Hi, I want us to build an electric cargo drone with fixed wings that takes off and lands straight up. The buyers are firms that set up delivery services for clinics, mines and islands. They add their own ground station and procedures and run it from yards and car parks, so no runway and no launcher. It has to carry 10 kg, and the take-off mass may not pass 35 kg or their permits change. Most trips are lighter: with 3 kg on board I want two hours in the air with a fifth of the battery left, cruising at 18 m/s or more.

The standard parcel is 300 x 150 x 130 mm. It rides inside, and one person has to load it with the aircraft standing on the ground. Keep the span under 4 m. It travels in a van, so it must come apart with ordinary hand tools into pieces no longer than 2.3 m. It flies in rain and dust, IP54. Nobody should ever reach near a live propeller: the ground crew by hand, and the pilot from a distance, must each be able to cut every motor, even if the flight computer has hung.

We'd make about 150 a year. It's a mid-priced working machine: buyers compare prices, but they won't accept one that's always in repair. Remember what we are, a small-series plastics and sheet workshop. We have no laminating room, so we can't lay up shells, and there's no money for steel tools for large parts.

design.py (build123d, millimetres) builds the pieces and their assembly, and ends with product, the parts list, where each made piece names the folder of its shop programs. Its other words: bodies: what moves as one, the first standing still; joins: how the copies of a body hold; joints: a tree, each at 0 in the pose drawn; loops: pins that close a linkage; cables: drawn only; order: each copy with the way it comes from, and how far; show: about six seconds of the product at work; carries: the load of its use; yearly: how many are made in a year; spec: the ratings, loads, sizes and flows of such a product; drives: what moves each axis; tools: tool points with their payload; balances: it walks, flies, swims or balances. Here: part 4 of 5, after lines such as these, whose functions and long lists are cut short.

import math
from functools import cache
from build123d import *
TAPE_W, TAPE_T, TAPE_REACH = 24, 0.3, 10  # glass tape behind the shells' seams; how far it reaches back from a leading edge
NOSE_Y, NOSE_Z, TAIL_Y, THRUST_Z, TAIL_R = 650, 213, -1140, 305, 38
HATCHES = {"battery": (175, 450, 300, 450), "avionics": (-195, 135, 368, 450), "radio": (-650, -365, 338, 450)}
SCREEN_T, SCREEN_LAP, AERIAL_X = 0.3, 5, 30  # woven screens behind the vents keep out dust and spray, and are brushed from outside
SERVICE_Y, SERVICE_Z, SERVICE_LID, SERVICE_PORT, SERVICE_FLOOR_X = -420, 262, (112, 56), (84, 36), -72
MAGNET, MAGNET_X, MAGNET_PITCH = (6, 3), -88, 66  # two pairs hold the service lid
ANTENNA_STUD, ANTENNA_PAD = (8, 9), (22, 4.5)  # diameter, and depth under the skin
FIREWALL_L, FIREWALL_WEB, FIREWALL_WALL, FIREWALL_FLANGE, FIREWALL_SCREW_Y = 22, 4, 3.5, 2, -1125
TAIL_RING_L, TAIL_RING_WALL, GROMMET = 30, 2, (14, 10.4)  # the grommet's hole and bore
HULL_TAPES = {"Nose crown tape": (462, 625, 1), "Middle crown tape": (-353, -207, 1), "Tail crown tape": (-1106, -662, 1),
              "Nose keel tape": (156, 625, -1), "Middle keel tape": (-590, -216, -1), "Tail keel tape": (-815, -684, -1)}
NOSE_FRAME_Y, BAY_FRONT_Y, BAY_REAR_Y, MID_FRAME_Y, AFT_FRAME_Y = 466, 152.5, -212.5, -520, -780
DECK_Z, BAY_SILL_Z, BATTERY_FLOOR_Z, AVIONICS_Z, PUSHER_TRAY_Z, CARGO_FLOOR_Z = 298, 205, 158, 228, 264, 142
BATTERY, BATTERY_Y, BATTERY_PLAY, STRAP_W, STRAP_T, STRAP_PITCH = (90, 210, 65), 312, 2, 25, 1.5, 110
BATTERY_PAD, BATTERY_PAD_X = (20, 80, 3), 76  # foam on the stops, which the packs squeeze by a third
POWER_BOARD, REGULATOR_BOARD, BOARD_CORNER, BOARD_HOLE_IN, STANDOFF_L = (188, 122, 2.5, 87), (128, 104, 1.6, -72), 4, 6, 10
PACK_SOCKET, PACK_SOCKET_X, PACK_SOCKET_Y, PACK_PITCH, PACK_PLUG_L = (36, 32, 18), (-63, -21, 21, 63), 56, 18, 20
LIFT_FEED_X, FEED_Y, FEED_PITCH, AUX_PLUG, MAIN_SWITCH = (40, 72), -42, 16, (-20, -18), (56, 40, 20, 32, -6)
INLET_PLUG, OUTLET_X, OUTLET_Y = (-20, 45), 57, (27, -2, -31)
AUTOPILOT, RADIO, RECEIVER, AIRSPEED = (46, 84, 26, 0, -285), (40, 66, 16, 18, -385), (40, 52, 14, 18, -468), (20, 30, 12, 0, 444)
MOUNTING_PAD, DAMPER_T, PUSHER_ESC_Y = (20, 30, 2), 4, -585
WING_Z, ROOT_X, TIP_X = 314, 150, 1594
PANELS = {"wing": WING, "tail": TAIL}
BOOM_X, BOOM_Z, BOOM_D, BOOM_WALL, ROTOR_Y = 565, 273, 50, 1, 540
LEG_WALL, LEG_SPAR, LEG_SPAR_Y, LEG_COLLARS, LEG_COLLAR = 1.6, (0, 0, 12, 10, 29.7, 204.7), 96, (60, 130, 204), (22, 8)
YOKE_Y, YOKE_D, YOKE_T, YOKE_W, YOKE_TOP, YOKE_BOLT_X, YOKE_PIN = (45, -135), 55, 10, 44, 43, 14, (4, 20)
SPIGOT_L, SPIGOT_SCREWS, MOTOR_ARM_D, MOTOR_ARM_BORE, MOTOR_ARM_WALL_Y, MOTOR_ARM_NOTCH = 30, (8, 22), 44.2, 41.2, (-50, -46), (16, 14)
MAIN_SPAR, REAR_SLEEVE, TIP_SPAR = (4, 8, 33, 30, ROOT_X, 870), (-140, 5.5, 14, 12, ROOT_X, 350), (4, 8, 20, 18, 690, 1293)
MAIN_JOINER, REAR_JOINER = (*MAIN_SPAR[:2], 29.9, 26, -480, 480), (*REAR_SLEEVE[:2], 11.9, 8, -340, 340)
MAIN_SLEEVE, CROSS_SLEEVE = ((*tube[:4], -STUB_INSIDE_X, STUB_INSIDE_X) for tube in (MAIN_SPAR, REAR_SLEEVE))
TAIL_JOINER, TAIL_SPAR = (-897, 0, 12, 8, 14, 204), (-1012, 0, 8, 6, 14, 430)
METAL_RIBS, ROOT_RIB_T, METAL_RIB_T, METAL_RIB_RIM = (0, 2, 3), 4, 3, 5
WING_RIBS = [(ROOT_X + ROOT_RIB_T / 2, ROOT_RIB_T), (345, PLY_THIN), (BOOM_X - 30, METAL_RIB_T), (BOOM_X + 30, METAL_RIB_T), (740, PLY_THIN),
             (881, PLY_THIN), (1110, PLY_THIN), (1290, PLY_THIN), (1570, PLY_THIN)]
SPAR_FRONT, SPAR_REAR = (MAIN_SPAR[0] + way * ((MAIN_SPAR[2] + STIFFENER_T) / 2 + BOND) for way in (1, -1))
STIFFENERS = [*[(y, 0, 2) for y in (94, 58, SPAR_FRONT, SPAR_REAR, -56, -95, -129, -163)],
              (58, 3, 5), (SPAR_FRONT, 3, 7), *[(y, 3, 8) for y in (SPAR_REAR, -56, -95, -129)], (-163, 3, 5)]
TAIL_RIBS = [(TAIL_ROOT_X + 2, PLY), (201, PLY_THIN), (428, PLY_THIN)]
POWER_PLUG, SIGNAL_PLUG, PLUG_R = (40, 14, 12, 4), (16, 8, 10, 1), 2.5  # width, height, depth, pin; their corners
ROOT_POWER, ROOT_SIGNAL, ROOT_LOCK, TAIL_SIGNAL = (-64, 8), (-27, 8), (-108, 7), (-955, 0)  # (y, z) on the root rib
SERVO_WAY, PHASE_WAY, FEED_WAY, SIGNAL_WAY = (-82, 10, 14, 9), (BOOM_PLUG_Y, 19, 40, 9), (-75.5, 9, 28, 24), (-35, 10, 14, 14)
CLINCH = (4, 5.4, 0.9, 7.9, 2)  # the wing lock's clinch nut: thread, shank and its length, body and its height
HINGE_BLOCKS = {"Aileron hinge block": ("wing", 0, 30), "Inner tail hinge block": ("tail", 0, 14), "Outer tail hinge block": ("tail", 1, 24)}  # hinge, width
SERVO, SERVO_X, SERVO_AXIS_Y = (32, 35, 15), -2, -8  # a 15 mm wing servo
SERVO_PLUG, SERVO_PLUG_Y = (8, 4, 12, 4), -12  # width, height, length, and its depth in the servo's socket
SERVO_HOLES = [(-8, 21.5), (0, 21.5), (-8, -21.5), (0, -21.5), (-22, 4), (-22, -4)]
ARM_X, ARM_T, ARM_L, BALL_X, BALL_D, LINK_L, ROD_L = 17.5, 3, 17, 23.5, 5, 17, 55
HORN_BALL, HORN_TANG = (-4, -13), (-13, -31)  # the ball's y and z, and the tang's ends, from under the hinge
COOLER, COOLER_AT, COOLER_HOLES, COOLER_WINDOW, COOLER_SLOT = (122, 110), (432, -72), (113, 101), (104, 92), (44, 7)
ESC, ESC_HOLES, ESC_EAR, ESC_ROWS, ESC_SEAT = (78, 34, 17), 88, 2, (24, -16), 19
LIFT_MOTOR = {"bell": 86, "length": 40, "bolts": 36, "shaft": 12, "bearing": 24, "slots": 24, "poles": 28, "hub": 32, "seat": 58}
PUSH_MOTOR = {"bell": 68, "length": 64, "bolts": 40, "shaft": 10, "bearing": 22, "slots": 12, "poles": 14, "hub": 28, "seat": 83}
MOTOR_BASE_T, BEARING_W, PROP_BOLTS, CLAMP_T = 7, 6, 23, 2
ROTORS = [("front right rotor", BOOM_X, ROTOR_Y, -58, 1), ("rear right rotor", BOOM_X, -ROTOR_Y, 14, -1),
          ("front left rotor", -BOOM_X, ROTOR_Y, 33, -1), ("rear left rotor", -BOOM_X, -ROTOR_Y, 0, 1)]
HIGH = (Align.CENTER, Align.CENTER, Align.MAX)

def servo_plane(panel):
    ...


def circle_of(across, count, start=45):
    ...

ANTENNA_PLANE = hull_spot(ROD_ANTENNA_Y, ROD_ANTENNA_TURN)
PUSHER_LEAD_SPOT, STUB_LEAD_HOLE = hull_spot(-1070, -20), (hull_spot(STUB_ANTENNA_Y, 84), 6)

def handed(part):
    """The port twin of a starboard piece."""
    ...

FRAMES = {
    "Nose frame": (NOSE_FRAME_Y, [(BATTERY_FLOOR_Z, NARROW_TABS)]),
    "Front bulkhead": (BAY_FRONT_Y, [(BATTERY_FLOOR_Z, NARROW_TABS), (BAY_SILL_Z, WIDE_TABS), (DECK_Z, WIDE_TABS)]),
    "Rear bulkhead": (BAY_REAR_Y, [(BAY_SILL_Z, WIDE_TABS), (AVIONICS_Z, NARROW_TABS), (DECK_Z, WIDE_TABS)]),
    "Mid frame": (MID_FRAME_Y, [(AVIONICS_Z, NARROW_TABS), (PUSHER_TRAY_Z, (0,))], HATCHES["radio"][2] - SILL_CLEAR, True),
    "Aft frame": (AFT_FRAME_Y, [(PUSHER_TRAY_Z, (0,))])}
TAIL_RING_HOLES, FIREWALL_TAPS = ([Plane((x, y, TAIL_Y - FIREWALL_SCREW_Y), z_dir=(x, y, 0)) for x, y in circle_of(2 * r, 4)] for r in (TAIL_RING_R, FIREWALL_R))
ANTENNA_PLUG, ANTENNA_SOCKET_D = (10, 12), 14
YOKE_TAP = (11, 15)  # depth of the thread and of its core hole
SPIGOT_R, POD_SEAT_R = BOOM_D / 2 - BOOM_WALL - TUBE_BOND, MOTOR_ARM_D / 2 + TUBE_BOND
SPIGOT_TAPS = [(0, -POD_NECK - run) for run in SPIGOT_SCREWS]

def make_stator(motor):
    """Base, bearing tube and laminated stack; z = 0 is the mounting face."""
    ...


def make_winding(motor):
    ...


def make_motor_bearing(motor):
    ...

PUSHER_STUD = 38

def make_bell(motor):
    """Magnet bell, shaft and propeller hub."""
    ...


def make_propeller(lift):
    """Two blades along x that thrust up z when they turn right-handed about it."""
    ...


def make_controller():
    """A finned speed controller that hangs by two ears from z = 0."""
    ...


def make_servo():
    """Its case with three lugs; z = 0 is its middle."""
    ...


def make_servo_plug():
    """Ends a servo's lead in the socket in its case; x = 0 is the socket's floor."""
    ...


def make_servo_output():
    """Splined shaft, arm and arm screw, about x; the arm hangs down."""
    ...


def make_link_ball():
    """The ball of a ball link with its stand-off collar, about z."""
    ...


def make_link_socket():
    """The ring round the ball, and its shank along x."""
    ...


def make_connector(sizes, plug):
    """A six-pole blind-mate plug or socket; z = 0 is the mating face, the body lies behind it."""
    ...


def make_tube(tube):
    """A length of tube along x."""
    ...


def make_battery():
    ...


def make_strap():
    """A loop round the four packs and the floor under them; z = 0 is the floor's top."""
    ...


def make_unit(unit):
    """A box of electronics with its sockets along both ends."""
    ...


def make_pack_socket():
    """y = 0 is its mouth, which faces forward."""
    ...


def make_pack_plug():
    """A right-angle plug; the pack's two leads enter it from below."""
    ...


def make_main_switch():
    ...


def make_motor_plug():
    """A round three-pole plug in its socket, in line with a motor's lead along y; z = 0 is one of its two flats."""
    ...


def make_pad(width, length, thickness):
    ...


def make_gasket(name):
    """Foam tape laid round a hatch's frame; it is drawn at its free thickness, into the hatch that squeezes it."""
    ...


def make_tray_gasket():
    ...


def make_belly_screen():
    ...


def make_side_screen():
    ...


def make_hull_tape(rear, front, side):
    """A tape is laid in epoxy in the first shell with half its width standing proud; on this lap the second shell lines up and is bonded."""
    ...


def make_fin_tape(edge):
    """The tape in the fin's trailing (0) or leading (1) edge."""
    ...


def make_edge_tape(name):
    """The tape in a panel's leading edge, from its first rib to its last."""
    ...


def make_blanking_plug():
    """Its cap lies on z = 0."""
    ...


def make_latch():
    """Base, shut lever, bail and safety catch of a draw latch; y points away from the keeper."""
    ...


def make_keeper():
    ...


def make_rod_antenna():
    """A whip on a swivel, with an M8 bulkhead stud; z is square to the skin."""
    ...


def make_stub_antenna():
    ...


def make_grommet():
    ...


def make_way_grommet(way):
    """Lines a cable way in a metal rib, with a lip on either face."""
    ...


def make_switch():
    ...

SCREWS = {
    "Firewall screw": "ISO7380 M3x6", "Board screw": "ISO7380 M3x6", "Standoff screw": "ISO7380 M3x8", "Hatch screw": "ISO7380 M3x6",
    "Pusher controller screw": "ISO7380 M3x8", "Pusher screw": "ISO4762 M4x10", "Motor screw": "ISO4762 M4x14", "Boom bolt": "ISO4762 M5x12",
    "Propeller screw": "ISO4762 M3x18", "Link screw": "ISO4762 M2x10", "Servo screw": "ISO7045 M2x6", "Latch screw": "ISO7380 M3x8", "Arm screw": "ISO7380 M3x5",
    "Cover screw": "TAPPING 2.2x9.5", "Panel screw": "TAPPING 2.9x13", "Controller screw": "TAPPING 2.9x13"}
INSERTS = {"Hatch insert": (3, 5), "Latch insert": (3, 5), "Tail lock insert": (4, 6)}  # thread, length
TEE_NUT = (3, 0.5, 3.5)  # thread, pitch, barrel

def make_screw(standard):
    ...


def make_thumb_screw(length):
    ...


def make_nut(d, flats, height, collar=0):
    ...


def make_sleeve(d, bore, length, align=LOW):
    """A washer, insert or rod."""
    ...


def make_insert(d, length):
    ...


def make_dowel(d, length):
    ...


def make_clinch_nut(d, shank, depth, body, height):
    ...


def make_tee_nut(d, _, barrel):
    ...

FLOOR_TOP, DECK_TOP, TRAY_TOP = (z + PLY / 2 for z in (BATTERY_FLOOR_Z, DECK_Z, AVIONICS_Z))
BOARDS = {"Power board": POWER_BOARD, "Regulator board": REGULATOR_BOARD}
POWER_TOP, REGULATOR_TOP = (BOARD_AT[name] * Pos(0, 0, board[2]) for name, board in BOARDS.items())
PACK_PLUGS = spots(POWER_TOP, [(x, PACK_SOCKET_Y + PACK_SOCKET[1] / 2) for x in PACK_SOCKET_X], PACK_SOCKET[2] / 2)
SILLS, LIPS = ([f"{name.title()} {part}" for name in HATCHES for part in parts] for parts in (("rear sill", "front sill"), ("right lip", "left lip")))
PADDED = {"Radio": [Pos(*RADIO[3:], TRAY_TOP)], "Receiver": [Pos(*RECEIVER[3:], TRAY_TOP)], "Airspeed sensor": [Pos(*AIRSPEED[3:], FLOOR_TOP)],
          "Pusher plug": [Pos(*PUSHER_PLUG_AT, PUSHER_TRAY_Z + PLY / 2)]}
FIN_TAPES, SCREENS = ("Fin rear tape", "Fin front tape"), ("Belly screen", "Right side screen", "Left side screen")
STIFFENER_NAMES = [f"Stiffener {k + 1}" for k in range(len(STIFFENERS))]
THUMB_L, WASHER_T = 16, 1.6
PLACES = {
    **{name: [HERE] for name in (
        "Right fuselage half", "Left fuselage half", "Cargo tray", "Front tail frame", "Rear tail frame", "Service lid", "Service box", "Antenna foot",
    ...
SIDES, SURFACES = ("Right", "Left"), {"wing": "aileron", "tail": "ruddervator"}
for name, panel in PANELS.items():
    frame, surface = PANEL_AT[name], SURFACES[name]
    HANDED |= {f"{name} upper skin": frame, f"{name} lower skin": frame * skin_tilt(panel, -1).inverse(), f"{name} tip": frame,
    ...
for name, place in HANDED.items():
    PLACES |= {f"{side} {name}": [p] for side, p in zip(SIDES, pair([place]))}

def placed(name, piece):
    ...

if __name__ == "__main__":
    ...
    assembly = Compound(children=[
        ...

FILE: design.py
        *placed("Cross sleeve", make_tube(CROSS_SLEEVE)),  # Cross sleeve
        *placed("Main joiner", make_tube(MAIN_JOINER)),  # Main joiner
        *placed("Rear joiner", make_tube(REAR_JOINER)),  # Rear joiner
        *placed("Main spar", make_tube(MAIN_SPAR)),  # Main spar
        *placed("Rear sleeve", make_tube(REAR_SLEEVE)),  # Rear sleeve
        *placed("Tip spar", make_tube(TIP_SPAR)),  # Tip spar
        *placed("Tail spar", make_tube(TAIL_SPAR)),  # Tail spar
        *placed("Leg spar", make_tube(LEG_SPAR)),  # Leg spar
        *placed("Lift stator", make_stator(LIFT_MOTOR)),  # Lift stator
        *placed("Lift winding", make_winding(LIFT_MOTOR)),  # Lift winding
        *placed("Lift bearing", make_motor_bearing(LIFT_MOTOR)),  # Lift bearing
        *placed("Lift bell", make_bell(LIFT_MOTOR)),  # Lift bell
        *placed("Lift controller", make_controller()),  # Lift controller
        *placed("Pusher stator", make_stator(PUSH_MOTOR)),  # Pusher stator
        *placed("Pusher winding", make_winding(PUSH_MOTOR)),  # Pusher winding
        *placed("Pusher bearing", make_motor_bearing(PUSH_MOTOR)),  # Pusher bearing
        *placed("Pusher bell", make_bell(PUSH_MOTOR)),  # Pusher bell
        *placed("Pusher controller", make_controller()),  # Pusher controller
        *placed("Right-hand propeller", make_propeller(True)),  # Right-hand propeller
        *placed("Left-hand propeller", handed(make_propeller(True))),  # Left-hand propeller
        *placed("Pusher propeller", make_propeller(False)),  # Pusher propeller
        *placed("Servo", make_servo()),  # Servo
        *placed("Servo output", make_servo_output()),  # Servo output
        *placed("Servo plug", make_servo_plug()),  # Servo plug
        *placed("Link ball", make_link_ball()),  # Link ball
        *placed("Link socket", make_link_socket()),  # Link socket
        *placed("Battery", make_battery()),  # Battery
        *placed("Damper", make_pad(AUTOPILOT[0] - 6, AUTOPILOT[1] - 6, DAMPER_T)),  # Damper
        *placed("Mounting pad", make_pad(*MOUNTING_PAD)),  # Mounting pad
        *placed("Pack socket", make_pack_socket()),  # Pack socket
        *placed("Pack plug", make_pack_plug()),  # Pack plug
        *placed("Main switch", make_main_switch()),  # Main switch
        *placed("Lift plug", make_motor_plug()),  # Lift plug
        *placed("Pusher plug", make_motor_plug()),  # Pusher plug
        *placed("Battery gasket", make_gasket("battery")),  # Battery gasket
        *placed("Avionics gasket", make_gasket("avionics")),  # Avionics gasket
        *placed("Radio gasket", make_gasket("radio")),  # Radio gasket
        *placed("Tray gasket", make_tray_gasket()),  # Tray gasket
        *placed("Belly screen", make_belly_screen()),  # Belly screen
        *placed("Right side screen", make_side_screen()),  # Right side screen
        *placed("Left side screen", handed(make_side_screen())),  # Left side screen
        *placed("Cooling screen", make_pad(COOLER_WINDOW[0] - 3, COOLER_WINDOW[1] - 3, SCREEN_T)),  # Cooling screen
        *placed("Nose crown tape", make_hull_tape(*HULL_TAPES["Nose crown tape"])),  # Nose crown tape
        *placed("Middle crown tape", make_hull_tape(*HULL_TAPES["Middle crown tape"])),  # Middle crown tape
        *placed("Tail crown tape", make_hull_tape(*HULL_TAPES["Tail crown tape"])),  # Tail crown tape
        *placed("Nose keel tape", make_hull_tape(*HULL_TAPES["Nose keel tape"])),  # Nose keel tape
        *placed("Middle keel tape", make_hull_tape(*HULL_TAPES["Middle keel tape"])),  # Middle keel tape
        *placed("Tail keel tape", make_hull_tape(*HULL_TAPES["Tail keel tape"])),  # Tail keel tape
        *placed("Fin rear tape", make_fin_tape(0)),  # Fin rear tape
        *placed("Fin front tape", make_fin_tape(1)),  # Fin front tape
        *placed("Right wing edge tape", make_edge_tape("wing")),  # Right wing edge tape
        *placed("Left wing edge tape", handed(make_edge_tape("wing"))),  # Left wing edge tape
        *placed("Tail edge tape", make_edge_tape("tail")),  # Tail edge tape
        *placed("Blanking plug", make_blanking_plug()),  # Blanking plug
        *placed("Latch", make_latch()),  # Latch
        *placed("Keeper", make_keeper()),  # Keeper
        *placed("Rod antenna", make_rod_antenna()),  # Rod antenna
        *placed("Stub antenna", make_stub_antenna()),  # Stub antenna
        *placed("Antenna socket", make_sleeve(ANTENNA_SOCKET_D, *ANTENNA_PLUG, HIGH)),  # Antenna socket
        *placed("Grommet", make_grommet()),  # Grommet
        *placed("Servo lead grommet", make_way_grommet(SERVO_WAY)),  # Servo lead grommet
        *placed("Phase lead grommet", make_way_grommet(PHASE_WAY)),  # Phase lead grommet
        *placed("Battery pad", make_pad(*BATTERY_PAD)),  # Battery pad
        *placed("Battery strap", make_strap()),  # Battery strap
        *placed("Arming switch", make_switch()),  # Arming switch
        *placed("Stop switch", make_switch()),  # Stop switch
        *placed("Autopilot", make_unit(AUTOPILOT)),  # Autopilot
        *placed("Radio", make_unit(RADIO)),  # Radio
        *placed("Receiver", make_unit(RECEIVER)),  # Receiver
        *placed("Airspeed sensor", make_unit(AIRSPEED)),  # Airspeed sensor
        *placed("Root power socket", make_connector(POWER_PLUG, False)),  # Root power socket
        *placed("Root power plug", make_connector(POWER_PLUG, True)),  # Root power plug
        *placed("Root signal socket", make_connector(SIGNAL_PLUG, False)),  # Root signal socket
        *placed("Root signal plug", make_connector(SIGNAL_PLUG, True)),  # Root signal plug
        *placed("Boom socket", make_connector(POWER_PLUG, False)),  # Boom socket
        *placed("Boom plug", make_connector(POWER_PLUG, True)),  # Boom plug
        *placed("Tail socket", make_connector(SIGNAL_PLUG, False)),  # Tail socket
        *placed("Tail plug", make_connector(SIGNAL_PLUG, True)),  # Tail plug
        *placed("Firewall screw", make_screw(SCREWS["Firewall screw"])),  # Firewall screw
        *placed("Latch screw", make_screw(SCREWS["Latch screw"])),  # Latch screw
        *placed("Board screw", make_screw(SCREWS["Board screw"])),  # Board screw
        *placed("Standoff screw", make_screw(SCREWS["Standoff screw"])),  # Standoff screw
        *placed("Pusher controller screw", make_screw(SCREWS["Pusher controller screw"])),  # Pusher controller screw
        *placed("Pusher screw", make_screw(SCREWS["Pusher screw"])),  # Pusher screw
        *placed("Boom bolt", make_screw(SCREWS["Boom bolt"])),  # Boom bolt
        *placed("Panel screw", make_screw(SCREWS["Panel screw"])),  # Panel screw
        *placed("Controller screw", make_screw(SCREWS["Controller screw"])),  # Controller screw
        *placed("Cover screw", make_screw(SCREWS["Cover screw"])),  # Cover screw
        *placed("Servo screw", make_screw(SCREWS["Servo screw"])),  # Servo screw
        *placed("Link screw", make_screw(SCREWS["Link screw"])),  # Link screw
        *placed("Motor screw", make_screw(SCREWS["Motor screw"])),  # Motor screw
        *placed("Propeller screw", make_screw(SCREWS["Propeller screw"])),  # Propeller screw
        *placed("Hatch screw", make_screw(SCREWS["Hatch screw"])),  # Hatch screw
        *placed("Arm screw", make_screw(SCREWS["Arm screw"])),  # Arm screw
        *placed("Yoke pin", make_dowel(*YOKE_PIN)),  # Yoke pin
        *placed("Latch insert", make_insert(*INSERTS["Latch insert"])),  # Latch insert
        *placed("Wing lock screw", make_thumb_screw(THUMB_L)),  # Wing lock screw
        *placed("Tail lock screw", make_thumb_screw(THUMB_L)),  # Tail lock screw
        *placed("Hatch insert", make_insert(*INSERTS["Hatch insert"])),  # Hatch insert
        *placed("Magnet", make_sleeve(MAGNET[0], 0, MAGNET[1])),  # Magnet
        *placed("Tail lock insert", make_insert(*INSERTS["Tail lock insert"])),  # Tail lock insert
        *placed("Wing lock nut", make_clinch_nut(*CLINCH)),  # Wing lock nut
        *placed("Pushrod", make_sleeve(2.5, 0, ROD_L, HIGH)),  # Pushrod
        *placed("Pushrod nut", make_nut(2.5, 5, 2)),  # Pushrod nut
        *placed("Pusher washer", make_sleeve(16, 8.4, WASHER_T)),  # Pusher washer
        *placed("Pusher nut", make_nut(8, 13, 6.8, 2.4)),  # Pusher nut
        *placed("Pusher controller nut", make_tee_nut(*TEE_NUT)),  # Pusher controller nut
        *placed("Antenna nut", make_nut(8, 13, 4)),  # Antenna nut
        *placed("Standoff", make_nut(3, 5.5, STANDOFF_L)),  # Standoff
    ])


# ================================================================ the product
def copies(name, share=0, of=1):
    """The names of a piece's copies, or of one equal share of them."""
    count = len(PLACES[name]) // of
    return [f"{name}-{share * count + k + 1}" for k in range(count)]


def one(name, share=0, of=1, k=0):
    return copies(name, share, of)[k]


def place_of(copy):
    name, _, number = copy.rpartition("-")
    return Plane(PLACES[name][int(number) - 1])


def made(material, finish, *names):
    return {name: {"folder": name.lower().replace(" ", "_"), "material": material, "finish": finish} for name in names}


def bought(what, finish, material, grams, *names, **more):
    return {name: {"bought": what, "finish": finish, "material": material, "grams": grams, **more} for name in names}


def tapped(d, pitch, points, top, bottom):
    return [{"male": False, "d": d, "pitch": pitch, "from": [x, y, top], "to": [x, y, bottom]} for x, y in points]


def both(*names):
    return [f"{side} {name}" for name in names for side in SIDES]


def carbon_tube(name, tube):
    _, _, d, bore, first, last = tube
    grams = round(1.55e-3 * math.pi / 4 * (d * d - bore * bore) * (last - first))
    return bought(f"roll-wrapped carbon tube {d} x {bore} x {last - first:.0f}, plies at 0 and 45 degrees", "black plastic", "carbon fibre", grams, name)


def seam_tape(name, length):
    return bought(f"glass-fibre seam tape {TAPE_W} x {TAPE_T} x {length:.0f}, laid in epoxy", "#c8d0b8 plastic", "glass fibre",
                  round(1.7e-3 * TAPE_W * TAPE_T * length, 1), name, flexible=True)


def outrunner(name, what, motor, grams, bell_threads):
    """A motor is bought whole; its stator, winding, bearings and bell are drawn apart."""
    stator, winding, bearing, bell = grams
    return {**bought(what, "dark grey paint", "aluminium", stator, f"{name} stator", threads=tapped(4, 0.7, circle_of(motor["bolts"], 4), 0, MOTOR_BASE_T + 2)),
            **bought(what, "copper", "copper", winding, f"{name} winding"), **bought(what, "steel", "steel", bearing, f"{name} bearing"),
            **bought(what, "black paint", "aluminium", bell, f"{name} bell", threads=bell_threads)}


WHITE, ALUMINIUM = "#f0f0ec paint", "aluminium 6061-T6"
HATCH_LIDS, GASKETS = ([f"{name.title()} {part}" for name in HATCHES] for part in ("hatch", "gasket"))
SERVO_NAME = "wing servo 15 mm, 7.4 V 2.5 A, 2 N m, steel gears 300:1, ball-raced, magnetic sensor, with socket"
ALLOY_RIBS = [f"Wing rib {k + 1}" for k in METAL_RIBS]
TAPE_LENGTHS = {**{name: front - rear for name, (rear, front, _) in HULL_TAPES.items()}, **dict(zip(FIN_TAPES, (204, 264))),
                **dict.fromkeys(both("wing edge tape"), WING_RIBS[-1][0] - WING_RIBS[0][0]), "Tail edge tape": TAIL_RIBS[-1][0] - TAIL_RIBS[0][0]}
pieces = {
    **made("PC", WHITE, *both("fuselage half", "wing upper skin", "wing lower skin", "tail upper skin", "tail lower skin"), *HATCH_LIDS, "Cargo tray"),
    **made("PA12", WHITE, *both("wing tip", "tail tip", "tail fillet", "front saddle", "rear saddle"), "Leg", "Service lid", "Antenna foot"),
    **made("ASA", WHITE, "Upper pod shell", "Lower pod shell"),
    **made("PA12", "dark grey plastic", *SILLS, *LIPS, "Front tail frame", "Rear tail frame",
           "Service box", "Antenna pad", "Latch pad", "Keeper pad", "Tray pin", "Controller frame", "Servo frame", "Plug holder", "Spar bush", *HINGE_BLOCKS),
    **made("plywood", "plywood", *FRAMES, "Deck", "Battery floor", "Battery stop", "Battery rail", "Avionics tray", "Pusher tray", "Cargo floor", "Cargo rear wall",
           "Cargo front wall", "Cargo cradle", "Cargo keel", "Bay sill", "Tray rim", "Spar hanger", "Fin spine", "Socket plate", "Main stop", "Rear stop",
           *[name for name in PLACES if " rib " in name and name not in ALLOY_RIBS]),
    **made("foam", "#d8cc90 plastic", *STIFFENER_NAMES),
    **made("plywood", "black paint", "Wing web", "Tail web"),
    **made("cedar", WHITE, *both("aileron", "ruddervator")),
    **made(ALUMINIUM, WHITE, "Boom tube", "Nose bush"),
    **made(ALUMINIUM, "anodised aluminium", "Pitot tube", "Pitot tip", "Hardpoint", "Yoke", "Tail ring", "Fuselage root rib", *ALLOY_RIBS),
    **made("aluminium 7075-T6", "anodised aluminium", "Tail joiner"),
    **made(ALUMINIUM, "black anodised aluminium", "Firewall", "Motor arm"),
    **made(ALUMINIUM, "black paint", "Propeller clamp", "Servo cover", "Cooling panel", "Aileron horn", "Ruddervator horn"),
    **made("rubber", "black rubber", "Foot"), **made("FR4", "green", *BOARDS),
    # The wing joiners are bought ground to size, and slide in the sleeves with 0.1 of play
    **carbon_tube("Main sleeve", MAIN_SLEEVE), **carbon_tube("Cross sleeve", CROSS_SLEEVE), **carbon_tube("Main joiner", MAIN_JOINER),
    **carbon_tube("Rear joiner", REAR_JOINER), **carbon_tube("Main spar", MAIN_SPAR), **carbon_tube("Rear sleeve", REAR_SLEEVE),
    **carbon_tube("Tip spar", TIP_SPAR), **carbon_tube("Tail spar", TAIL_SPAR), **carbon_tube("Leg spar", LEG_SPAR),
    **{name: seam_tape(name, length)[name] for name, length in TAPE_LENGTHS.items()},
    **outrunner("Lift", "outrunner motor 86 x 40, 44.4 V 3.4 kW, 90 A peak, 170 rpm/V", LIFT_MOTOR, (250, 140, 11, 220),
                tapped(3, 0.5, circle_of(PROP_BOLTS, 4), LIFT_MOTOR["seat"], LIFT_MOTOR["seat"] - 9)),
    **outrunner("Pusher", "outrunner motor 68 x 64, 44.4 V 2.8 kW, 70 A peak, 150 rpm/V", PUSH_MOTOR, (270, 150, 9, 270),
                [{"male": True, "d": 8, "pitch": 1.25, "from": [0, 0, PUSH_MOTOR["seat"] + PUSHER_STUD], "to": [0, 0, PUSH_MOTOR["seat"] + 10]}]),
    **bought("carbon propeller 24 x 8, right-hand", "black plastic", "carbon fibre", 80, "Right-hand propeller"),
    **bought("carbon propeller 24 x 8, left-hand", "black plastic", "carbon fibre", 80, "Left-hand propeller"),
    **bought("carbon pusher propeller 23 x 14", "black plastic", "carbon fibre", 105, "Pusher propeller"),
    **bought("brushless speed controller 12S 100 A, potted IP67, with heat sink", "#1c2038 paint", "aluminium", 110, "Lift controller"),
    **bought("brushless speed controller 12S 100 A, potted IP67, with heat sink and settable current limit", "#1c2038 paint", "aluminium", 110, "Pusher controller"),
    **bought(SERVO_NAME, "black paint", "aluminium", 42, "Servo", threads=tapped(2, 0.4, SERVO_HOLES, -SERVO[2] / 2, SERVO[2] / 2)),
    **bought(SERVO_NAME, "aluminium", "aluminium", 5, "Servo output",
             threads=[{"male": False, "d": 2, "pitch": 0.4, "from": [ARM_X + ARM_T / 2, 0, -ARM_L], "to": [ARM_X - ARM_T / 2, 0, -ARM_L]}]),
    **bought("keyed servo plug, 3 poles of 5 A, with a lip seal", "black plastic", "PA6", 0.5, "Servo plug"),
    **bought("ball link M2.5", "brass", "brass", 0.5, "Link ball"),
    **bought("ball link M2.5", "black plastic", "PA6", 0.5, "Link socket",
             threads=[{"male": False, "d": 2.5, "pitch": 0.45, "from": [LINK_L, 0, 0], "to": [6, 0, 0]}]),
    **bought("barbed pin hinge 3.8 x 34", "white plastic", "PA6", 0.3, *[f"{s.title()} hinge {part}" for s in SURFACES.values() for part in ("fork", "eye")]),
    **bought("lithium battery pack 6S 22.2 V 25 Ah with balance lead and thermistor", "#30343c plastic", "lithium cells", 2400, "Battery"),
    **bought("self-adhesive soft EPDM foam strip 20 x 80 x 3", "black rubber", "foam", 0.6, "Battery pad"),
    **bought("hook-and-loop webbing strap 25 x 800", "#b02820 plastic", "webbing", 14, "Battery strap", flexible=True),
    **bought("autopilot with gyros, accelerometers, barometer and compass, 5 V 3 W", "#d86018 plastic", "aluminium", 90, "Autopilot"),
    **bought("damping foam pad 40 x 78 x 4", "grey plastic", "foam", 3, "Damper"),
    **bought("data and control radio 12 V 5 W, with a kill relay", "aluminium", "aluminium", 65, "Radio"),
    **bought("RTK satellite receiver 5 V 1 W", "black paint", "aluminium", 45, "Receiver"),
    **bought("airspeed sensor 5 V 0.1 W", "black plastic", "ABS", 10, "Airspeed sensor"),
    **bought("anti-spark socket for boards, 2 poles of 180 A, 300 A peak", "black plastic", "PA6", 24, "Pack socket"),
    **bought("keyed right-angle plug, 2 shrouded poles of 180 A, 300 A peak", "#d8b020 plastic", "PA6", 24, "Pack plug"),
    **bought("solid-state main switch 60 V 250 A, 500 A peak, with pre-charge and heat sink", "black paint", "aluminium", 85, "Main switch"),
    **bought("keyed in-line motor plug with socket, 3 poles of 90 A, with a lip seal", "black plastic", "PA6", 14, "Lift plug", "Pusher plug"),
    **bought("self-adhesive hook-and-loop pad 20 x 30", "black plastic", "PA6", 0.6, "Mounting pad"),
    **bought("self-adhesive soft EPDM foam tape 5 x 3", "black rubber", "foam", 2, *GASKETS, "Tray gasket"),
    **bought(f"water-repellent woven polyester mesh {SCREEN_T} thick, self-adhesive rim", "black plastic", "PET", 1, *SCREENS, "Cooling screen", flexible=True),
    **bought("blanking plug for a 10 hole", "white rubber", "rubber EPDM", 0.5, "Blanking plug"),
    **bought("rocker switch for a 19.2 x 12.9 cut-out, sealed to IP65", "#c02020 plastic", "PA6", 6, "Stop switch"),
    **bought("whip antenna 900 MHz on a bulkhead swivel", "black plastic", "ABS", 28, "Rod antenna",
             threads=[{"male": True, "d": 8, "pitch": 1.25, "from": [0, 0, -ANTENNA_STUD[1]], "to": [0, 0, 0]}]),
    **bought("helical satellite antenna 32 x 62", "black plastic", "ABS", 25, "Stub antenna",
             threads=[{"male": True, "d": ANTENNA_PLUG[0], "pitch": 1, "from": [0, 0, -ANTENNA_PLUG[1]], "to": [0, 0, 0]}]),
    **bought("coaxial socket M10 x 1", "brass", "brass", 7, "Antenna socket", threads=tapped(ANTENNA_PLUG[0], 1, [(0, 0)], 0, -ANTENNA_PLUG[1])),
    # A latch's base, lever, bail and catch are one piece, shut; opened, the two latches let the cargo tray down with its pins
    **bought("draw latch 17 x 70, 900 N, with safety catch and keeper", "blackened steel", "stainless steel", 15, "Latch"),
    **bought("draw latch 17 x 70, 900 N, with safety catch and keeper", "blackened steel", "stainless steel", 3, "Keeper"),
    **bought("blind-mate socket, 6 floating poles of 80 A, with a lip seal in each", "#d8b020 plastic", "PA6", 16, "Root power socket", "Boom socket"),
    **bought("blind-mate plug, 6 poles of 80 A", "#d8b020 plastic", "PA6", 16, "Root power plug", "Boom plug"),
    **bought("blind-mate socket, 6 poles of 3 A, with a lip seal in each", "green plastic", "PA6", 2, "Root signal socket", "Tail socket"),
    **bought("blind-mate plug, 6 poles of 3 A", "green plastic", "PA6", 2, "Root signal plug", "Tail plug"),
    **bought(f"grommet for a {GROMMET[0]} hole", "black rubber", "rubber", 1, "Grommet"),
    **bought(f"grommet for a {SERVO_WAY[2]} x {SERVO_WAY[3]} hole in {METAL_RIB_T} sheet", "black rubber", "rubber", 0.3, "Servo lead grommet"),
    **bought(f"oblong grommet for a {PHASE_WAY[2]} x {PHASE_WAY[3]} slot in {METAL_RIB_T} sheet", "black rubber", "rubber", 1, "Phase lead grommet"),
    **bought("hexagon spacer M3 x 10", "brass", "brass", 1.6, "Standoff", threads=tapped(3, 0.5, [(0, 0)], 0, STANDOFF_L)),
    **bought(f"tee nut M{TEE_NUT[0]}", "zinc steel", "steel", 0.7, "Pusher controller nut", threads=tapped(*TEE_NUT[:2], [(0, 0)], 1, -TEE_NUT[2])),
    **bought(f"knurled thumb screw DIN 653 M4 x {THUMB_L}", "stainless steel", "stainless steel", 6, "Wing lock screw", "Tail lock screw",
             threads=[{"male": True, "d": 4, "pitch": 0.7, "from": [0, 0, 0], "to": [0, 0, -THUMB_L]}]),
    # Screws into metal carry a nylon patch; no liquid thread locker is used, as it cracks the PC skins
    **{name: {"bought": standard, "finish": "stainless steel"} for name, standard in SCREWS.items()},
    **{name: {"bought": f"INSERT M{d}x{length}"} for name, (d, length) in INSERTS.items()},
    "Pushrod": {"bought": f"ROD M2.5x{ROD_L}"}, "Pushrod nut": {"bought": "ISO4032 M2.5"},
    "Wing lock nut": {"bought": f"CLINCH M{CLINCH[0]}"}, "Yoke pin": {"bought": f"ISO2338 {YOKE_PIN[0]}x{YOKE_PIN[1]}"},
    "Pusher washer": {"bought": "ISO7089 M8"}, "Pusher nut": {"bought": "ISO7040 M8"},
    "Antenna nut": {"bought": "ISO4035 M8"}, "Arming switch": {"bought": "SWITCH rocker"}, "Magnet": {"bought": f"MAGNET {MAGNET[0]}x{MAGNET[1]}"},
}
pieces["Firewall"]["threads"] = [{"male": False, "d": 3, "pitch": 0.5, "from": tap.origin, "to": tap.offset(-FIREWALL_WALL).origin} for tap in FIREWALL_TAPS]
pieces["Yoke"]["threads"] = [{"male": False, "d": 5, "pitch": 0.8, "from": [x, YOKE_TOP, 0], "to": [x, YOKE_TOP - YOKE_TAP[0], 0]} for x in (-YOKE_BOLT_X, YOKE_BOLT_X)]
pieces["Motor arm"]["threads"] = tapped(3, 0.5, SPIGOT_TAPS, SPIGOT_R, MOTOR_ARM_BORE / 2)
for surface in SURFACES.values():
    pieces[f"{surface.title()} horn"]["threads"] = tapped(2, 0.4, [HORN_BALL], ARM_T / 2, -ARM_T / 2)

bodies, joints, loops, drives, joins = {"airframe": []}, [], [], [], []
UP, DOWN, FORE, AFT, STARBOARD, PORT = Vector(0, 0, 1), Vector(0, 0, -1), Vector(0, 1, 0), Vector(0, -1, 0), Vector(1, 0, 0), Vector(-1, 0, 0)


def join(how, firsts, seconds):
    joins.extend([a, b, how] for a in firsts for b in seconds)


def put(names, way=None, travel=30):
    return {"put": list(names), **({"from": way, "travel": travel} if way else {})}


def drive_in(names, travel=25):
    """Screws, each along its own axis; those that point alike share a step."""
    ways = {}
    for name in names:
        ways.setdefault(tuple(round(v, 4) for v in place_of(name).z_dir), []).append(name)
    return [put(batch, Vector(way), travel) for way, batch in ways.items()]


def group(name, steps, way, travel):
    """What is built aside first, and then put in place."""
    return [{"group": name, "steps": steps}, put([f"@{name}"], way, travel)]


# ---------------------------------------------------------------- fuselage
HALVES = [f"{side} fuselage half-1" for side in SIDES]
TAIL_FRAMES, SEAM_LININGS = ["Front tail frame-1", "Rear tail frame-1"], list(map(one, [*HULL_TAPES, *FIN_TAPES, SCREENS[0]]))
join("glue", HALVES[:1], HALVES[1:])
join("glue", HALVES, [*map(one, FRAMES), "Bay sill-1", "Battery floor-1", *map(one, SILLS), *TAIL_FRAMES, "Nose bush-1", "Antenna foot-1",
                      "Tail ring-1", *SEAM_LININGS])
for floor, frames in (("Deck", ("Front bulkhead", "Rear bulkhead")), ("Bay sill", ("Front bulkhead", "Rear bulkhead")),
                      ("Battery floor", ("Front bulkhead", "Nose frame")),
                      ("Tray rim", ("Cargo rear wall", "Cargo front wall", "Cargo cradle", "Cargo tray", "Tray gasket")),
                      ("Avionics tray", ("Rear bulkhead", "Mid frame")), ("Pusher tray", ("Mid frame", "Aft frame")),
                      ("Cargo floor", ("Cargo rear wall", "Cargo front wall")), ("Cargo tray", ("Cargo rear wall", "Cargo front wall"))):
    join("glue", [one(floor)], list(map(one, frames)))
join("glue", copies("Spar hanger") + copies("Fuselage root rib"), ["Main sleeve-1", "Cross sleeve-1"])
join("glue", copies("Spar hanger"), ["Deck-1"])
join("glue", copies("Battery stop") + copies("Battery rail"), ["Battery floor-1"])
join("glue", copies("Battery stop"), copies("Battery rail"))
join("glue", ["Fin spine-1"], [*TAIL_FRAMES, "Foot-3"])
join("glue", ["Pitot tube-1"], ["Nose bush-1", "Pitot tip-1"])
join("glue", ["Damper-1"], ["Avionics tray-1", "Autopilot-1"])
join("glue", ["Service box-1", "Antenna pad-1"], HALVES[1:])
join("glue", ["Cargo cradle-1", "Cargo keel-1"], ["Cargo floor-1", "Cargo tray-1"])
join("glue", copies("Tray pin"), ["Tray rim-1"])
join("solder", [*copies("Pack socket"), "Main switch-1"], ["Power board-1"])
for plug, socket in zip(copies("Pack plug"), copies("Pack socket")):
    join("press", [plug], [socket])  # its sprung contacts grip, and a hand pulls it
join("glue", ["Antenna socket-1"], ["Antenna foot-1"])
join("glue", copies("Pusher controller nut"), ["Pusher tray-1"])
join("snap", ["Arming switch-1"], ["Service box-1"])
join("snap", ["Stop switch-1"], ["Left wing tip-1"])
join("snap", ["Grommet-1"], HALVES[:1])
for k, stop in enumerate(copies("Battery stop")):
    join("glue", copies("Battery pad", k, 2), [stop])
join("tie", copies("Battery strap"), copies("Battery")[2:])  # each strap closes on itself round all four packs and the floor
BOX_MAGNETS, LID_MAGNETS = (copies("Magnet", k, 2) for k in (0, 1))
join("glue", BOX_MAGNETS, ["Service box-1"])
join("glue", LID_MAGNETS, ["Service lid-1"])
bodies["service lid"] = ["Service lid-1", *LID_MAGNETS]
# The lid is pulled off by hand, outward and a little down past the boom, to reach the arming switch
joints.append({"name": "service lid", "type": "slide", "on": "airframe", "moves": "service lid", "at": [MAGNET_X, SERVICE_Y, SERVICE_Z], "axis": [-1, 0, -0.15],
               "range": [0, 25], "loose": True, "holds_by": [BOX_MAGNETS[0], LID_MAGNETS[0]]})
PADS = copies("Mounting pad")
for pad, unit, bed in zip(PADS, [copy for name in PADDED for copy in copies(name)], ["Avionics tray-1"] * 2 + ["Battery floor-1", "Pusher tray-1"]):
    join("glue", [pad], [unit, bed])  # a pad is two halves, which part by hand when its unit is changed
for k, gasket in enumerate(GASKETS):
    join("glue", [one(gasket)], list(map(one, SILLS[2 * k:2 * k + 2] + LIPS[2 * k:2 * k + 2])))

avionics = [put(["Avionics tray-1"]), put(["Damper-1", *PADS[:2]], UP), put(["Autopilot-1", "Radio-1", "Receiver-1"], UP)]
pusher_tray = [put(["Pusher tray-1"]), put(copies("Pusher controller nut"), DOWN), put(PADS[3:], UP), put(["Pusher plug-1"], UP)]
battery_box = [put(copies("Battery stop")), *drive_in(copies("Battery pad")), put(["Battery rail-1"], STARBOARD), put(["Battery rail-2"], PORT)]
battery_floor = [put(["Battery floor-1"]), *group("battery box", battery_box, UP, 30), put(PADS[2:3], UP), put(["Airspeed sensor-1"], UP)]
skeleton = [
    put(["Deck-1"]), put(copies("Standoff"), UP), *drive_in(copies("Standoff screw")),
    *group("power board", [put(["Power board-1"]), put([*copies("Pack socket"), "Main switch-1"], UP)], UP, 30), put(["Regulator board-1"], UP),
    *drive_in(copies("Board screw")), put(copies("Spar hanger"), UP), put(["Main sleeve-1", "Cross sleeve-1"], STARBOARD, 300),
    put(["Front bulkhead-1"], FORE), put(["Bay sill-1"], AFT), put(["Rear bulkhead-1"], AFT),
    *group("battery floor", battery_floor, FORE, 30), put(["Nose frame-1"], FORE), *group("avionics", avionics, AFT, 30), put(["Mid frame-1"], AFT),
    *group("pusher tray", pusher_tray, AFT, 30), put(["Aft frame-1"], AFT)]
halves, keeper_pads = [], []
for k, (half, inward) in enumerate(zip(HALVES, (PORT, STARBOARD))):
    rib, screen, pads = one("Fuselage root rib", k, 2), one(SCREENS[k + 1]), []
    sockets = [one("Root power socket", k, 2), one("Root signal socket", k, 2)]
    join("glue", [rib], [half, *sockets])
    join("glue", [screen], [half])
    for station, (name, beds) in enumerate((("Latch pad", [half]), ("Keeper pad", ["Cargo tray-1", "Cargo cradle-1"])), 2 * k):
        pad, inserts = one(name, k, 2), copies("Latch insert", station, 4)
        join("glue", [pad], beds)
        join("press", inserts, [pad])  # set in hot
        pads.append(group(f"{SIDES[k]} {name}".lower(), [put([pad]), *drive_in(inserts)], inward, 60))
    halves.append([put([half]), put([rib, screen], inward, 150), put(sockets, -inward), *pads[0]])
    keeper_pads += pads[1]
    for station, lip in enumerate(LIPS[k::2], len(HATCHES) * k):
        inserts = copies("Hatch insert", station, len(LIPS))
        join("glue", [one(lip)], [half])
        join("press", inserts, [one(lip)])  # inserts are knurled and set in hot
        halves[k] += group(lip.lower(), [put([one(lip)]), *drive_in(inserts)], inward, 150)
halves[0] += [put(["Grommet-1"], PUSHER_LEAD_SPOT.z_dir), put(SEAM_LININGS, PORT, 60)]
halves[1] += [*group("service box", [put(["Service box-1"]), put(["Arming switch-1", *BOX_MAGNETS], PORT)], STARBOARD, 110),
              put(["Rod antenna-1"], ANTENNA_PLANE.z_dir), *[put([copy], -ANTENNA_PLANE.z_dir, 15) for copy in ("Antenna pad-1", "Antenna nut-1")]]
motor_parts = lambda name, k=0, of=1: [c for part in ("stator", "winding", "bearing", "bell") for c in copies(f"{name} {part}", k, of)]
order = [
    *halves[0], *group("skeleton", skeleton, PORT, 300),
    *group("fin frames", [put(["Fin spine-1"]), put(TAIL_FRAMES, UP)], PORT, 100),
    put(map(one, SILLS), PORT, 150), *group("left half", halves[1], PORT, 160), put(["Foot-3"], DOWN),
    *group("pitot", [put(["Nose bush-1"]), put(["Pitot tube-1"], FORE), put(["Pitot tip-1"], FORE)], FORE, 30),
    *[put([copy], UP) for copy in ("Antenna foot-1", "Antenna socket-1", "Stub antenna-1")],
    put(["Pusher controller-1"], UP, 120), *drive_in(copies("Pusher controller screw"), 120),
    *group("service lid", [put(["Service lid-1"]), put(LID_MAGNETS, STARBOARD)], PORT, 30),
    put(["Tail ring-1"], AFT, 40), *group("pusher", [put(["Firewall-1"]), put(motor_parts("Pusher"), AFT), *drive_in(copies("Pusher screw"))], AFT, 40), *drive_in(copies("Firewall screw")),
    put(["Main joiner-1", "Rear joiner-1"], STARBOARD, 650)]

# ---------------------------------------------------------------- panels, controls and booms
for k, (side, outboard) in enumerate(zip(SIDES, (STARBOARD, PORT))):
    mine = lambda name: copies(name, k, 2)
    own = lambda name: f"{side} {name}-1"
    closing = {}
    for station, (name, panel) in enumerate(PANELS.items(), 2 * k):
        unit = lambda piece: copies(piece, station, 4)
        surface, title = SURFACES[name], SURFACES[name].title()
        label = f"{side.lower()} {surface}"
        upper, lower, web, horn = own(f"{name} upper skin"), own(f"{name} lower skin"), *mine(f"{name.title()} web"), *mine(f"{title} horn")
        forks, eyes, balls, screws, sockets = mine(f"{title} hinge fork"), mine(f"{title} hinge eye"), unit("Link ball"), unit("Link screw"), unit("Link socket")
        ribs = [one(rib, k, 2) for rib in PLACES if rib.startswith(f"{name.title()} rib")]
        hinge, shaft, up, bay = place_of(forks[0]), place_of(*unit("Servo output")), place_of(upper).z_dir, place_of(*unit("Servo frame")).z_dir
        swing = round(math.degrees(math.asin((panel["hinge_height"] - HORN_BALL[1]) * math.sin(math.radians(panel["travel"])) / ARM_L)))
        bodies |= {label: [own(surface), horn, *eyes, balls[1], screws[1]], f"{label} arm": [*unit("Servo output"), balls[0], screws[0]],
                   f"{label} rod": [*sockets, *unit("Pushrod"), *unit("Pushrod nut")]}
        joints += [{"name": f"{label} servo", "type": "hinge", "on": "airframe", "moves": f"{label} arm", "at": shaft.from_local_coords((ARM_X, 0, 0)),
                    "axis": shaft.x_dir, "range": [-swing, swing]},
                   {"name": label, "type": "hinge", "on": "airframe", "moves": label, "at": hinge.origin, "axis": hinge.x_dir, "range": [-panel["travel"], panel["travel"]]},
                   {"name": f"{label} link", "type": "ball", "on": f"{label} arm", "moves": f"{label} rod", "at": place_of(balls[0]).origin,
                    "axis": place_of(balls[0]).z_dir, "range": {"tilt": [-10, 10], "lean": [-10, 10], "turn": [-35, 35]}}]
        loops.append({"between": [f"{label} rod", label], "type": "ball", "at": place_of(balls[1]).origin, "axis": place_of(balls[1]).z_dir})
        drives.append({"joint": f"{label} servo", "by": [*unit("Servo"), *unit("Servo output")], "rated": 1.5, "peak": 2, "speed": 400})
        join("glue", [upper, lower], [*ribs, web, own(f"{name} tip")])
        join("glue", [upper], [lower])
        join("glue", [web], forks)
        join("glue", [own(surface)], [horn, *eyes])
        join("glue", unit("Servo frame"), [lower])
        blocks = [copy for block, (owner, *_) in HINGE_BLOCKS.items() if owner == name for copy in mine(block)]
        tape = [own("wing edge tape")] if name == "wing" else mine("Tail edge tape")
        join("glue", blocks, [web, upper, lower])
        join("glue", tape, [upper, lower])
        for block, fork in zip(blocks, forks):
            join("glue", [block], [fork])
        join("press", unit("Servo plug"), unit("Servo"))  # its sprung contacts grip
        cooling = mine("Controller frame") * (name == "wing")
        closing[name] = [
            *group(f"{side.lower()} {name} web", [put([web]), put(blocks, hinge.y_dir)], AFT, 40),
            *group(label, [put([own(surface)]), put([horn], -place_of(own(surface)).z_dir), put(forks + eyes, hinge.y_dir)], -hinge.y_dir, 40),
            *group(f"{side.lower()} {name} underside", [put([lower]), put(unit("Servo frame") + cooling + tape, up)], -up, 60),
            put([upper], up, 60), put([own(f"{name} tip")], place_of(upper).x_dir * outboard.X),
            *group(f"{label} servo", [put(unit("Servo cover")), put(unit("Servo") + unit("Servo output"), bay), *drive_in(unit("Servo screw")),
                                      put(unit("Servo plug"), -place_of(*unit("Servo plug")).x_dir)], -bay, 40),
            *drive_in(unit("Cover screw")),
            *group(f"{label} link", [put(unit("Pushrod")), *[put(parts, -place_of(socket).x_dir) for nut, ball, socket in zip(unit("Pushrod nut"), balls, sockets)
                                                           for parts in ([nut], [ball, socket])]],
                   place_of(balls[0]).z_dir, 5), *drive_in(screws, 11)]
        closing[f"{name} ribs"] = ribs

    ribs, cooler = closing["wing ribs"], place_of(*mine("Cooling panel")).z_dir
    plates, plugs = mine("Hardpoint") + mine("Socket plate"), mine("Root power plug") + mine("Root signal plug")
    for tube, piece in ((MAIN_SPAR, "Main spar"), (REAR_SLEEVE, "Rear sleeve"), (TIP_SPAR, "Tip spar")):
        first = MAIN_SPAR[5] if tube is TIP_SPAR else tube[4]
        join("glue", mine(piece), [rib for rib, (x, _) in zip(ribs, WING_RIBS) if first < x < tube[5]])
    join("glue", mine("Spar bush"), mine("Main spar") + mine("Tip spar"))
    stiffeners = [one(name, k, 2) for name in STIFFENER_NAMES]
    for stiffener, (y, *_) in zip(stiffeners, STIFFENERS):
        join("glue", [stiffener], [own("wing upper skin"), own("wing lower skin"), *mine("Main spar") * (y in (SPAR_FRONT, SPAR_REAR))])
    join("glue", mine("Main stop"), mine("Main spar"))
    join("glue", mine("Rear stop"), mine("Rear sleeve"))
    join("glue", plates, ribs[2:4])
    join("press", mine("Wing lock nut"), ribs[:1])
    grommets = mine("Servo lead grommet") + mine("Phase lead grommet")
    for grommet, rib in zip(grommets, (ribs[2], ribs[3], ribs[2])):
        join("snap", [grommet], [rib])
    join("glue", plugs, ribs[:1])  # each plug is potted while it is mated, which lines it up with its socket
    join("snap", mine("Blanking plug"), [own("wing upper skin")])
    join("glue", mine("Boom socket"), mine("Socket plate"))
    join("glue", mine("Controller frame"), [own("wing lower skin")])
    join("glue", mine("Cooling screen"), mine("Cooling panel"))
    wing = [put(mine("Main spar")), put(ribs[:3], -outboard, 400), put(mine("Rear sleeve") + plugs, -outboard, 210), put(mine("Wing lock nut") + mine("Rear stop"), outboard),
            put(mine("Main stop"), -outboard, 350), put(plates, outboard), put(ribs[3:5], outboard, 300), put(grommets, -outboard, 10),
            *group(f"{side.lower()} tip spar", [put(mine("Tip spar")), put(mine("Spar bush"), -outboard, 200)], outboard, 200),
            put(ribs[5:8], outboard, 430), put(stiffeners, UP, 50), put(ribs[8:], outboard), put(mine("Boom socket"), UP),
            *closing["wing"], put(mine("Lift controller"), -cooler, 40), *drive_in(mine("Controller screw")),             *group(f"{side.lower()} cooling panel", [put(mine("Cooling panel")), put(mine("Cooling screen"), cooler)], -cooler, 30),
            *drive_in(mine("Panel screw")), *[put(["Stop switch-1"], place_of("Stop switch-1").z_dir)] * k]

    ribs, span = closing["tail ribs"], place_of(own("tail upper skin")).x_dir * outboard.X
    join("glue", mine("Tail spar"), ribs)
    join("glue", mine("Tail joiner"), ribs[:2])
    join("glue", mine("Tail plug"), ribs[:1])
    join("glue", [own("tail fillet")], [HALVES[k], *mine("Tail socket")])
    join("press", mine("Tail lock insert"), [own("tail fillet")])  # set in hot
    tail = [put(mine("Tail spar")), put(ribs, span, 400), put(mine("Tail joiner") + mine("Tail plug"), -span, 150), *closing["tail"]]

    saddles = [own("front saddle"), own("rear saddle")]
    join("glue", mine("Boom tube"), [*mine("Yoke"), *mine("Plug holder"), *saddles, *mine("Motor arm")])
    join("rests", mine("Lift plug"), mine("Boom tube"))  # with slack in the leads, so that it draws out through the arm's notch
    for pin, yoke in zip(mine("Yoke pin"), mine("Yoke")):
        join("press", [pin], [yoke])
    join("glue", mine("Boom plug"), mine("Plug holder"))
    join("glue", mine("Leg"), [saddles[0], f"Foot-{k + 1}", *mine("Leg spar")])
    leg_way = -place_of(*mine("Leg")).z_dir
    boom = [put(mine("Boom tube")), put(mine("Yoke")[:1], FORE, 420), put(mine("Yoke")[1:], AFT, 330), put(mine("Yoke pin"), UP),
            put(mine("Plug holder"), UP), put(mine("Boom plug"), UP), put(saddles[:1], FORE, 510), put(saddles[1:], AFT, 410),
            *group(f"{side.lower()} leg", [put(mine("Leg")), put(mine("Leg spar"), -leg_way, 200), put([f"Foot-{k + 1}"], leg_way)], leg_way, 30)]
    for station, way in enumerate((FORE, AFT), 2 * k):
        unit = lambda piece: copies(piece, station, 4)
        shells = unit("Lower pod shell") + unit("Upper pod shell")
        join("glue", unit("Motor arm"), shells)
        join("glue", shells[:1], shells[1:])
        pod = [put(shells[:1]), put(unit("Motor arm"), UP), put(shells[1:], UP), put(motor_parts("Lift", station, 4), UP, 70), *drive_in(unit("Motor screw"))]
        boom += [put(unit("Lift plug"), way, 120), *group(f"{ROTORS[station][0]} pod", pod, way, 50), *drive_in(unit("Arm screw"))]

    order += [*group(f"{side.lower()} wing", wing, outboard, 340), {"put": mine("Wing lock screw"), "path": [-outboard * 65, UP * 15, UP * 10 - outboard * 45, UP * 80]},
              *group(f"{side.lower()} boom", boom, DOWN, 40), *drive_in(mine("Boom bolt"), 40), *drive_in(mine("Blanking plug")),
              *group(f"{side.lower()} tail fillet", [put([own("tail fillet")]), put(mine("Tail socket"), span), *drive_in(mine("Tail lock insert"))], span, 30),
              *group(f"{side.lower()} tail", tail, span, 60), *drive_in(mine("Tail lock screw"), 18)]

# ---------------------------------------------------------------- propellers, batteries and hatches
PROPELLERS = ["Right-hand propeller-1", "Left-hand propeller-1", "Left-hand propeller-2", "Right-hand propeller-2"]
# Lift: a rotor gives 86 N at 5000 rpm and 2.6 N m, and 139 N at 6400 rpm and 4.1 N m; four of them lift 1.6 times the 35 kg.
for k, (name, x, y, _, hand) in enumerate(ROTORS):
    bodies[name] = [one("Lift bell", k, 4), PROPELLERS[k], one("Propeller clamp", k, 4), *copies("Propeller screw", k, 4)]
    joints.append({"name": name, "type": "hinge", "on": "airframe", "moves": name, "at": [x, y, BOOM_Z + 15], "axis": [0, 0, hand]})
    drives.append({"joint": name, "by": [one("Lift stator", k, 4), one("Lift bell", k, 4)], "rated": 3.2, "peak": 5, "speed": 6400 * 6})
# The pusher's controller is set to 68 A, which holds it to 4.2 N m and 5700 rpm at rest; cruise at full load asks 28 N at 4300 rpm and 1.8 N m.
bodies["pusher"] = ["Pusher bell-1", "Pusher propeller-1", "Pusher washer-1", "Pusher nut-1"]
joints.append({"name": "pusher", "type": "hinge", "on": "airframe", "moves": "pusher", "at": [0, TAIL_Y - 30, THRUST_Z], "axis": [0, 1, 0]})
drives.append({"joint": "pusher", "by": ["Pusher stator-1", "Pusher bell-1"], "rated": 2.6, "peak": 4.2, "speed": 6500 * 6})
cargo = [put(["Cargo floor-1"]), put(["Cargo front wall-1"], FORE), put(["Cargo rear wall-1"], AFT), put(["Cargo cradle-1"], DOWN, 70),
         put(["Cargo keel-1"], DOWN, 45), put(["Cargo tray-1"], DOWN, 110), *keeper_pads, put(["Tray rim-1"], UP), put([*copies("Tray pin"), "Tray gasket-1"], UP)]
order += [
    put(PROPELLERS, UP), put(copies("Propeller clamp"), UP), *drive_in(copies("Propeller screw")),
    put(["Pusher propeller-1"], AFT, 45), put(["Pusher washer-1"], AFT), put(["Pusher nut-1"], AFT),
    *[put([pack], UP, 260) for pack in copies("Battery")], {"put": copies("Battery strap"), "in_place": "threaded"},
    {"put": copies("Pack plug"), "path": [FORE * 55, UP * 110]},
    put(map(one, GASKETS), UP, 100), put(map(one, HATCH_LIDS), UP, 100), *drive_in(copies("Hatch screw")), *group("cargo tray", cargo, DOWN, 40),
    put(["Latch-1", "Keeper-1"], STARBOARD), put(["Latch-2", "Keeper-2"], PORT), *drive_in(copies("Latch screw"))]


# ---------------------------------------------------------------- cables
def cable(d, finish, *points, side=1):
    """A lead through these points of the airframe; side -1 gives its port twin."""
    points = [Vector(side * p.X, p.Y, p.Z) for p in map(Vector, points)]
    legs = [(b - a).normalized() for a, b in zip(points, points[1:])]
    ways = [legs[0], *((a * (c - b_).length + b * (b_ - a_).length).normalized() for a, b, a_, b_, c in zip(legs, legs[1:], points, points[1:], points[2:])), legs[-1]]
    return {"d": d, "finish": f"{finish} rubber", "through": [["airframe", p, way] for p, way in zip(points, ways)]}


def headings(points):
    return [(points[min(k + 1, len(points) - 1)] - points[max(k - 1, 0)]).normalized() for k in range(len(points))]


def wires(d, colours, *points, side=1, first=None, last=None, twists=()):
    """Single wires that lie level side by side along these points, from right to left; first and last: their pitch at the terminals;
    twists: (a point's number, whole turns from there to the next point)."""
    points = list(map(Vector, points))
    pitches = [first or d + 0.1, *[d + 0.1] * (len(points) - 2), last or d + 0.1]
    lefts = [UP.cross(way).normalized() * pitch for way, pitch in zip(headings(points), pitches)]
    for k, turns in sorted(twists, reverse=True):
        leg, quarters = points[k + 1] - points[k], range(1, 4 * turns)
        points[k + 1:k + 1] = [points[k] + leg * quarter / (4 * turns) for quarter in quarters]
        lefts[k + 1:k + 1] = [lefts[k].rotate(Axis((0, 0, 0), leg), 90 * quarter) for quarter in quarters]
    return [cable(d, colour, *[p + left * (k - (len(colours) - 1) / 2) for p, left in zip(points, lefts)], side=side) for k, colour in enumerate(colours)]


def trefoil(d, across, *points, side=1, flat=0):
    """Three phase wires in a round bundle; across is square to the plane in which it bends; flat: at so many last points they lie side by side."""
    points = list(map(Vector, points))
    rings = [Plane(p, x_dir=across - way * across.dot(way), z_dir=way) for p, way in zip(points, headings(points))]
    return [cable(d, "black", *[ring.from_local_coords((x, y, 0) if k < len(rings) - flat else (2 * x, 0, 0)) for k, ring in enumerate(rings)], side=side)
            for x, y in circle_of(1.17 * d, 3, 90)]


def on(place, *point):
    return (place * Pos(*point)).position


TERMINAL_H, PLUG_H = 8, 10  # over their board
PACK_REAR, PILOT_FRONT, PILOT_REAR = BATTERY_Y - BATTERY[1] / 2, AUTOPILOT[4] + AUTOPILOT[1] / 2, AUTOPILOT[4] - AUTOPILOT[1] / 2
PILOT_Z, TRAY_PLUG_Z = TRAY_TOP + DAMPER_T + 16, TRAY_TOP + MOUNTING_PAD[2] + 9
RADIO_FRONT, RADIO_REAR = (RADIO[4] + way * RADIO[1] / 2 for way in (1, -1))
ESC_FRONT, ESC_REAR, ESC_Z = PUSHER_ESC_Y + ESC[0] / 2, PUSHER_ESC_Y - ESC[0] / 2, PUSHER_TRAY_Z + 9
WAY_Y, WAY_Z, ROOT_Z, POLE_PITCH = SERVO_WAY[0], WING_Z + SERVO_WAY[1], WING_Z + ROOT_POWER[1], POWER_PLUG[0] / 6.5
AWG_8, AWG_10, AWG_12, POLES, PHASES = 6.5, 5.5, 4.5, ("black", "red"), ("black",) * 3


def over_sleeve(x):
    """From a pair of terminals on the power board up and over the main sleeve."""
    return on(POWER_TOP, x, FEED_Y, TERMINAL_H), (x, 39, 337), (x, 20, 348)


def outlet(row, side=1):
    """Up from a converter's plug on the regulator board."""
    return on(REGULATOR_TOP, side * OUTLET_X, OUTLET_Y[row], PLUG_H), on(REGULATOR_TOP, side * (OUTLET_X + 1), OUTLET_Y[row] - 4, PLUG_H + 13)


def onto_deck(x):
    """From the autopilot's front up through the rear bulkhead's upper window."""
    return (x, PILOT_FRONT, PILOT_Z), (x, PILOT_FRONT + 12, PILOT_Z + 12), (x, PILOT_FRONT + 12, 285), (x, PILOT_FRONT + 17, 306), (x, BAY_REAR_Y + 6, 320)


def servo_end(panel, frame):
    """Straight into a servo's plug."""
    end = SERVO_X - SERVO[0] / 2 + SERVO_PLUG[3] - SERVO_PLUG[2]
    return [on(frame * servo_plane(panel).location, x, SERVO_PLUG_Y, z) for x, z in ((end - 18, 9), (end, SERVO[2] / 2))]


# Rails. 44.4 V: four 6S packs as two strings of two. Each plugs into the power board from the battery bay, by a 180 A plug, behind its own 175 A fuse.
#   A string gives 70 A in hover at 35 kg, and 180 A for seconds with all five motors at their peak.
#   The main switch (250 A, 500 A peak) feeds the five controllers, and charges their capacitors gently before it closes. It is on only while the
#   arming switch, the stop switch in the port wing tip and the radio's kill relay are all closed: each cuts all five motors, without the autopilot.
#   A pair of 10 AWG runs from M5 terminals on the board to each controller (lift: 35 A in hover, 72 A peak; pusher: 21 A in cruise, 70 A peak), those
#   in the wings through the root power plugs. Three 12 AWG wires go on to each motor's own plug, for the lift motors through the boom plugs.
#   The motors have no brakes or encoders.
# The regulator board is fed ahead of the main switch, through a 5 A fuse, and has six converters of 3.5 A, each with a fuse of its own:
#   7.4 V, one for each servo (2.5 A), through the root signal plugs and the tail plugs; 5 V for autopilot, receiver and airspeed sensor; 12 V for the radio.
#   The 5 V lead also reports the packs' voltage, and the autopilot lands before they are flat. It sends pulses to each controller and servo.
# Each signal and low-voltage lead has two to eight cores, and is drawn as one cable
cables = []
for plug, x in zip(PACK_PLUGS, PACK_SOCKET_X):  # the lower packs take the outer plugs; every red lead lies to starboard of its black one
    end = on(plug, 0, PACK_PLUG_L / 2, -PACK_SOCKET[2] / 2)
    start = Vector(math.copysign(BATTERY[0] / 2, x), PACK_REAR, FLOOR_TOP + BATTERY[2] * (0.6 if abs(x) > BATTERY[0] / 2 else 1.6))
    for colour, pole in zip(POLES, (-1, 1)):
        cables.append(cable(AWG_8, colour, start + STARBOARD * 4 * pole, (0.8 * start.X + 0.2 * x + 5 * pole, end.Y + 16, start.Z + 7),
                            (0.3 * start.X + 0.7 * x + 7 * pole, end.Y + 2, start.Z + 28), end + STARBOARD * pole * PACK_PITCH / 2))
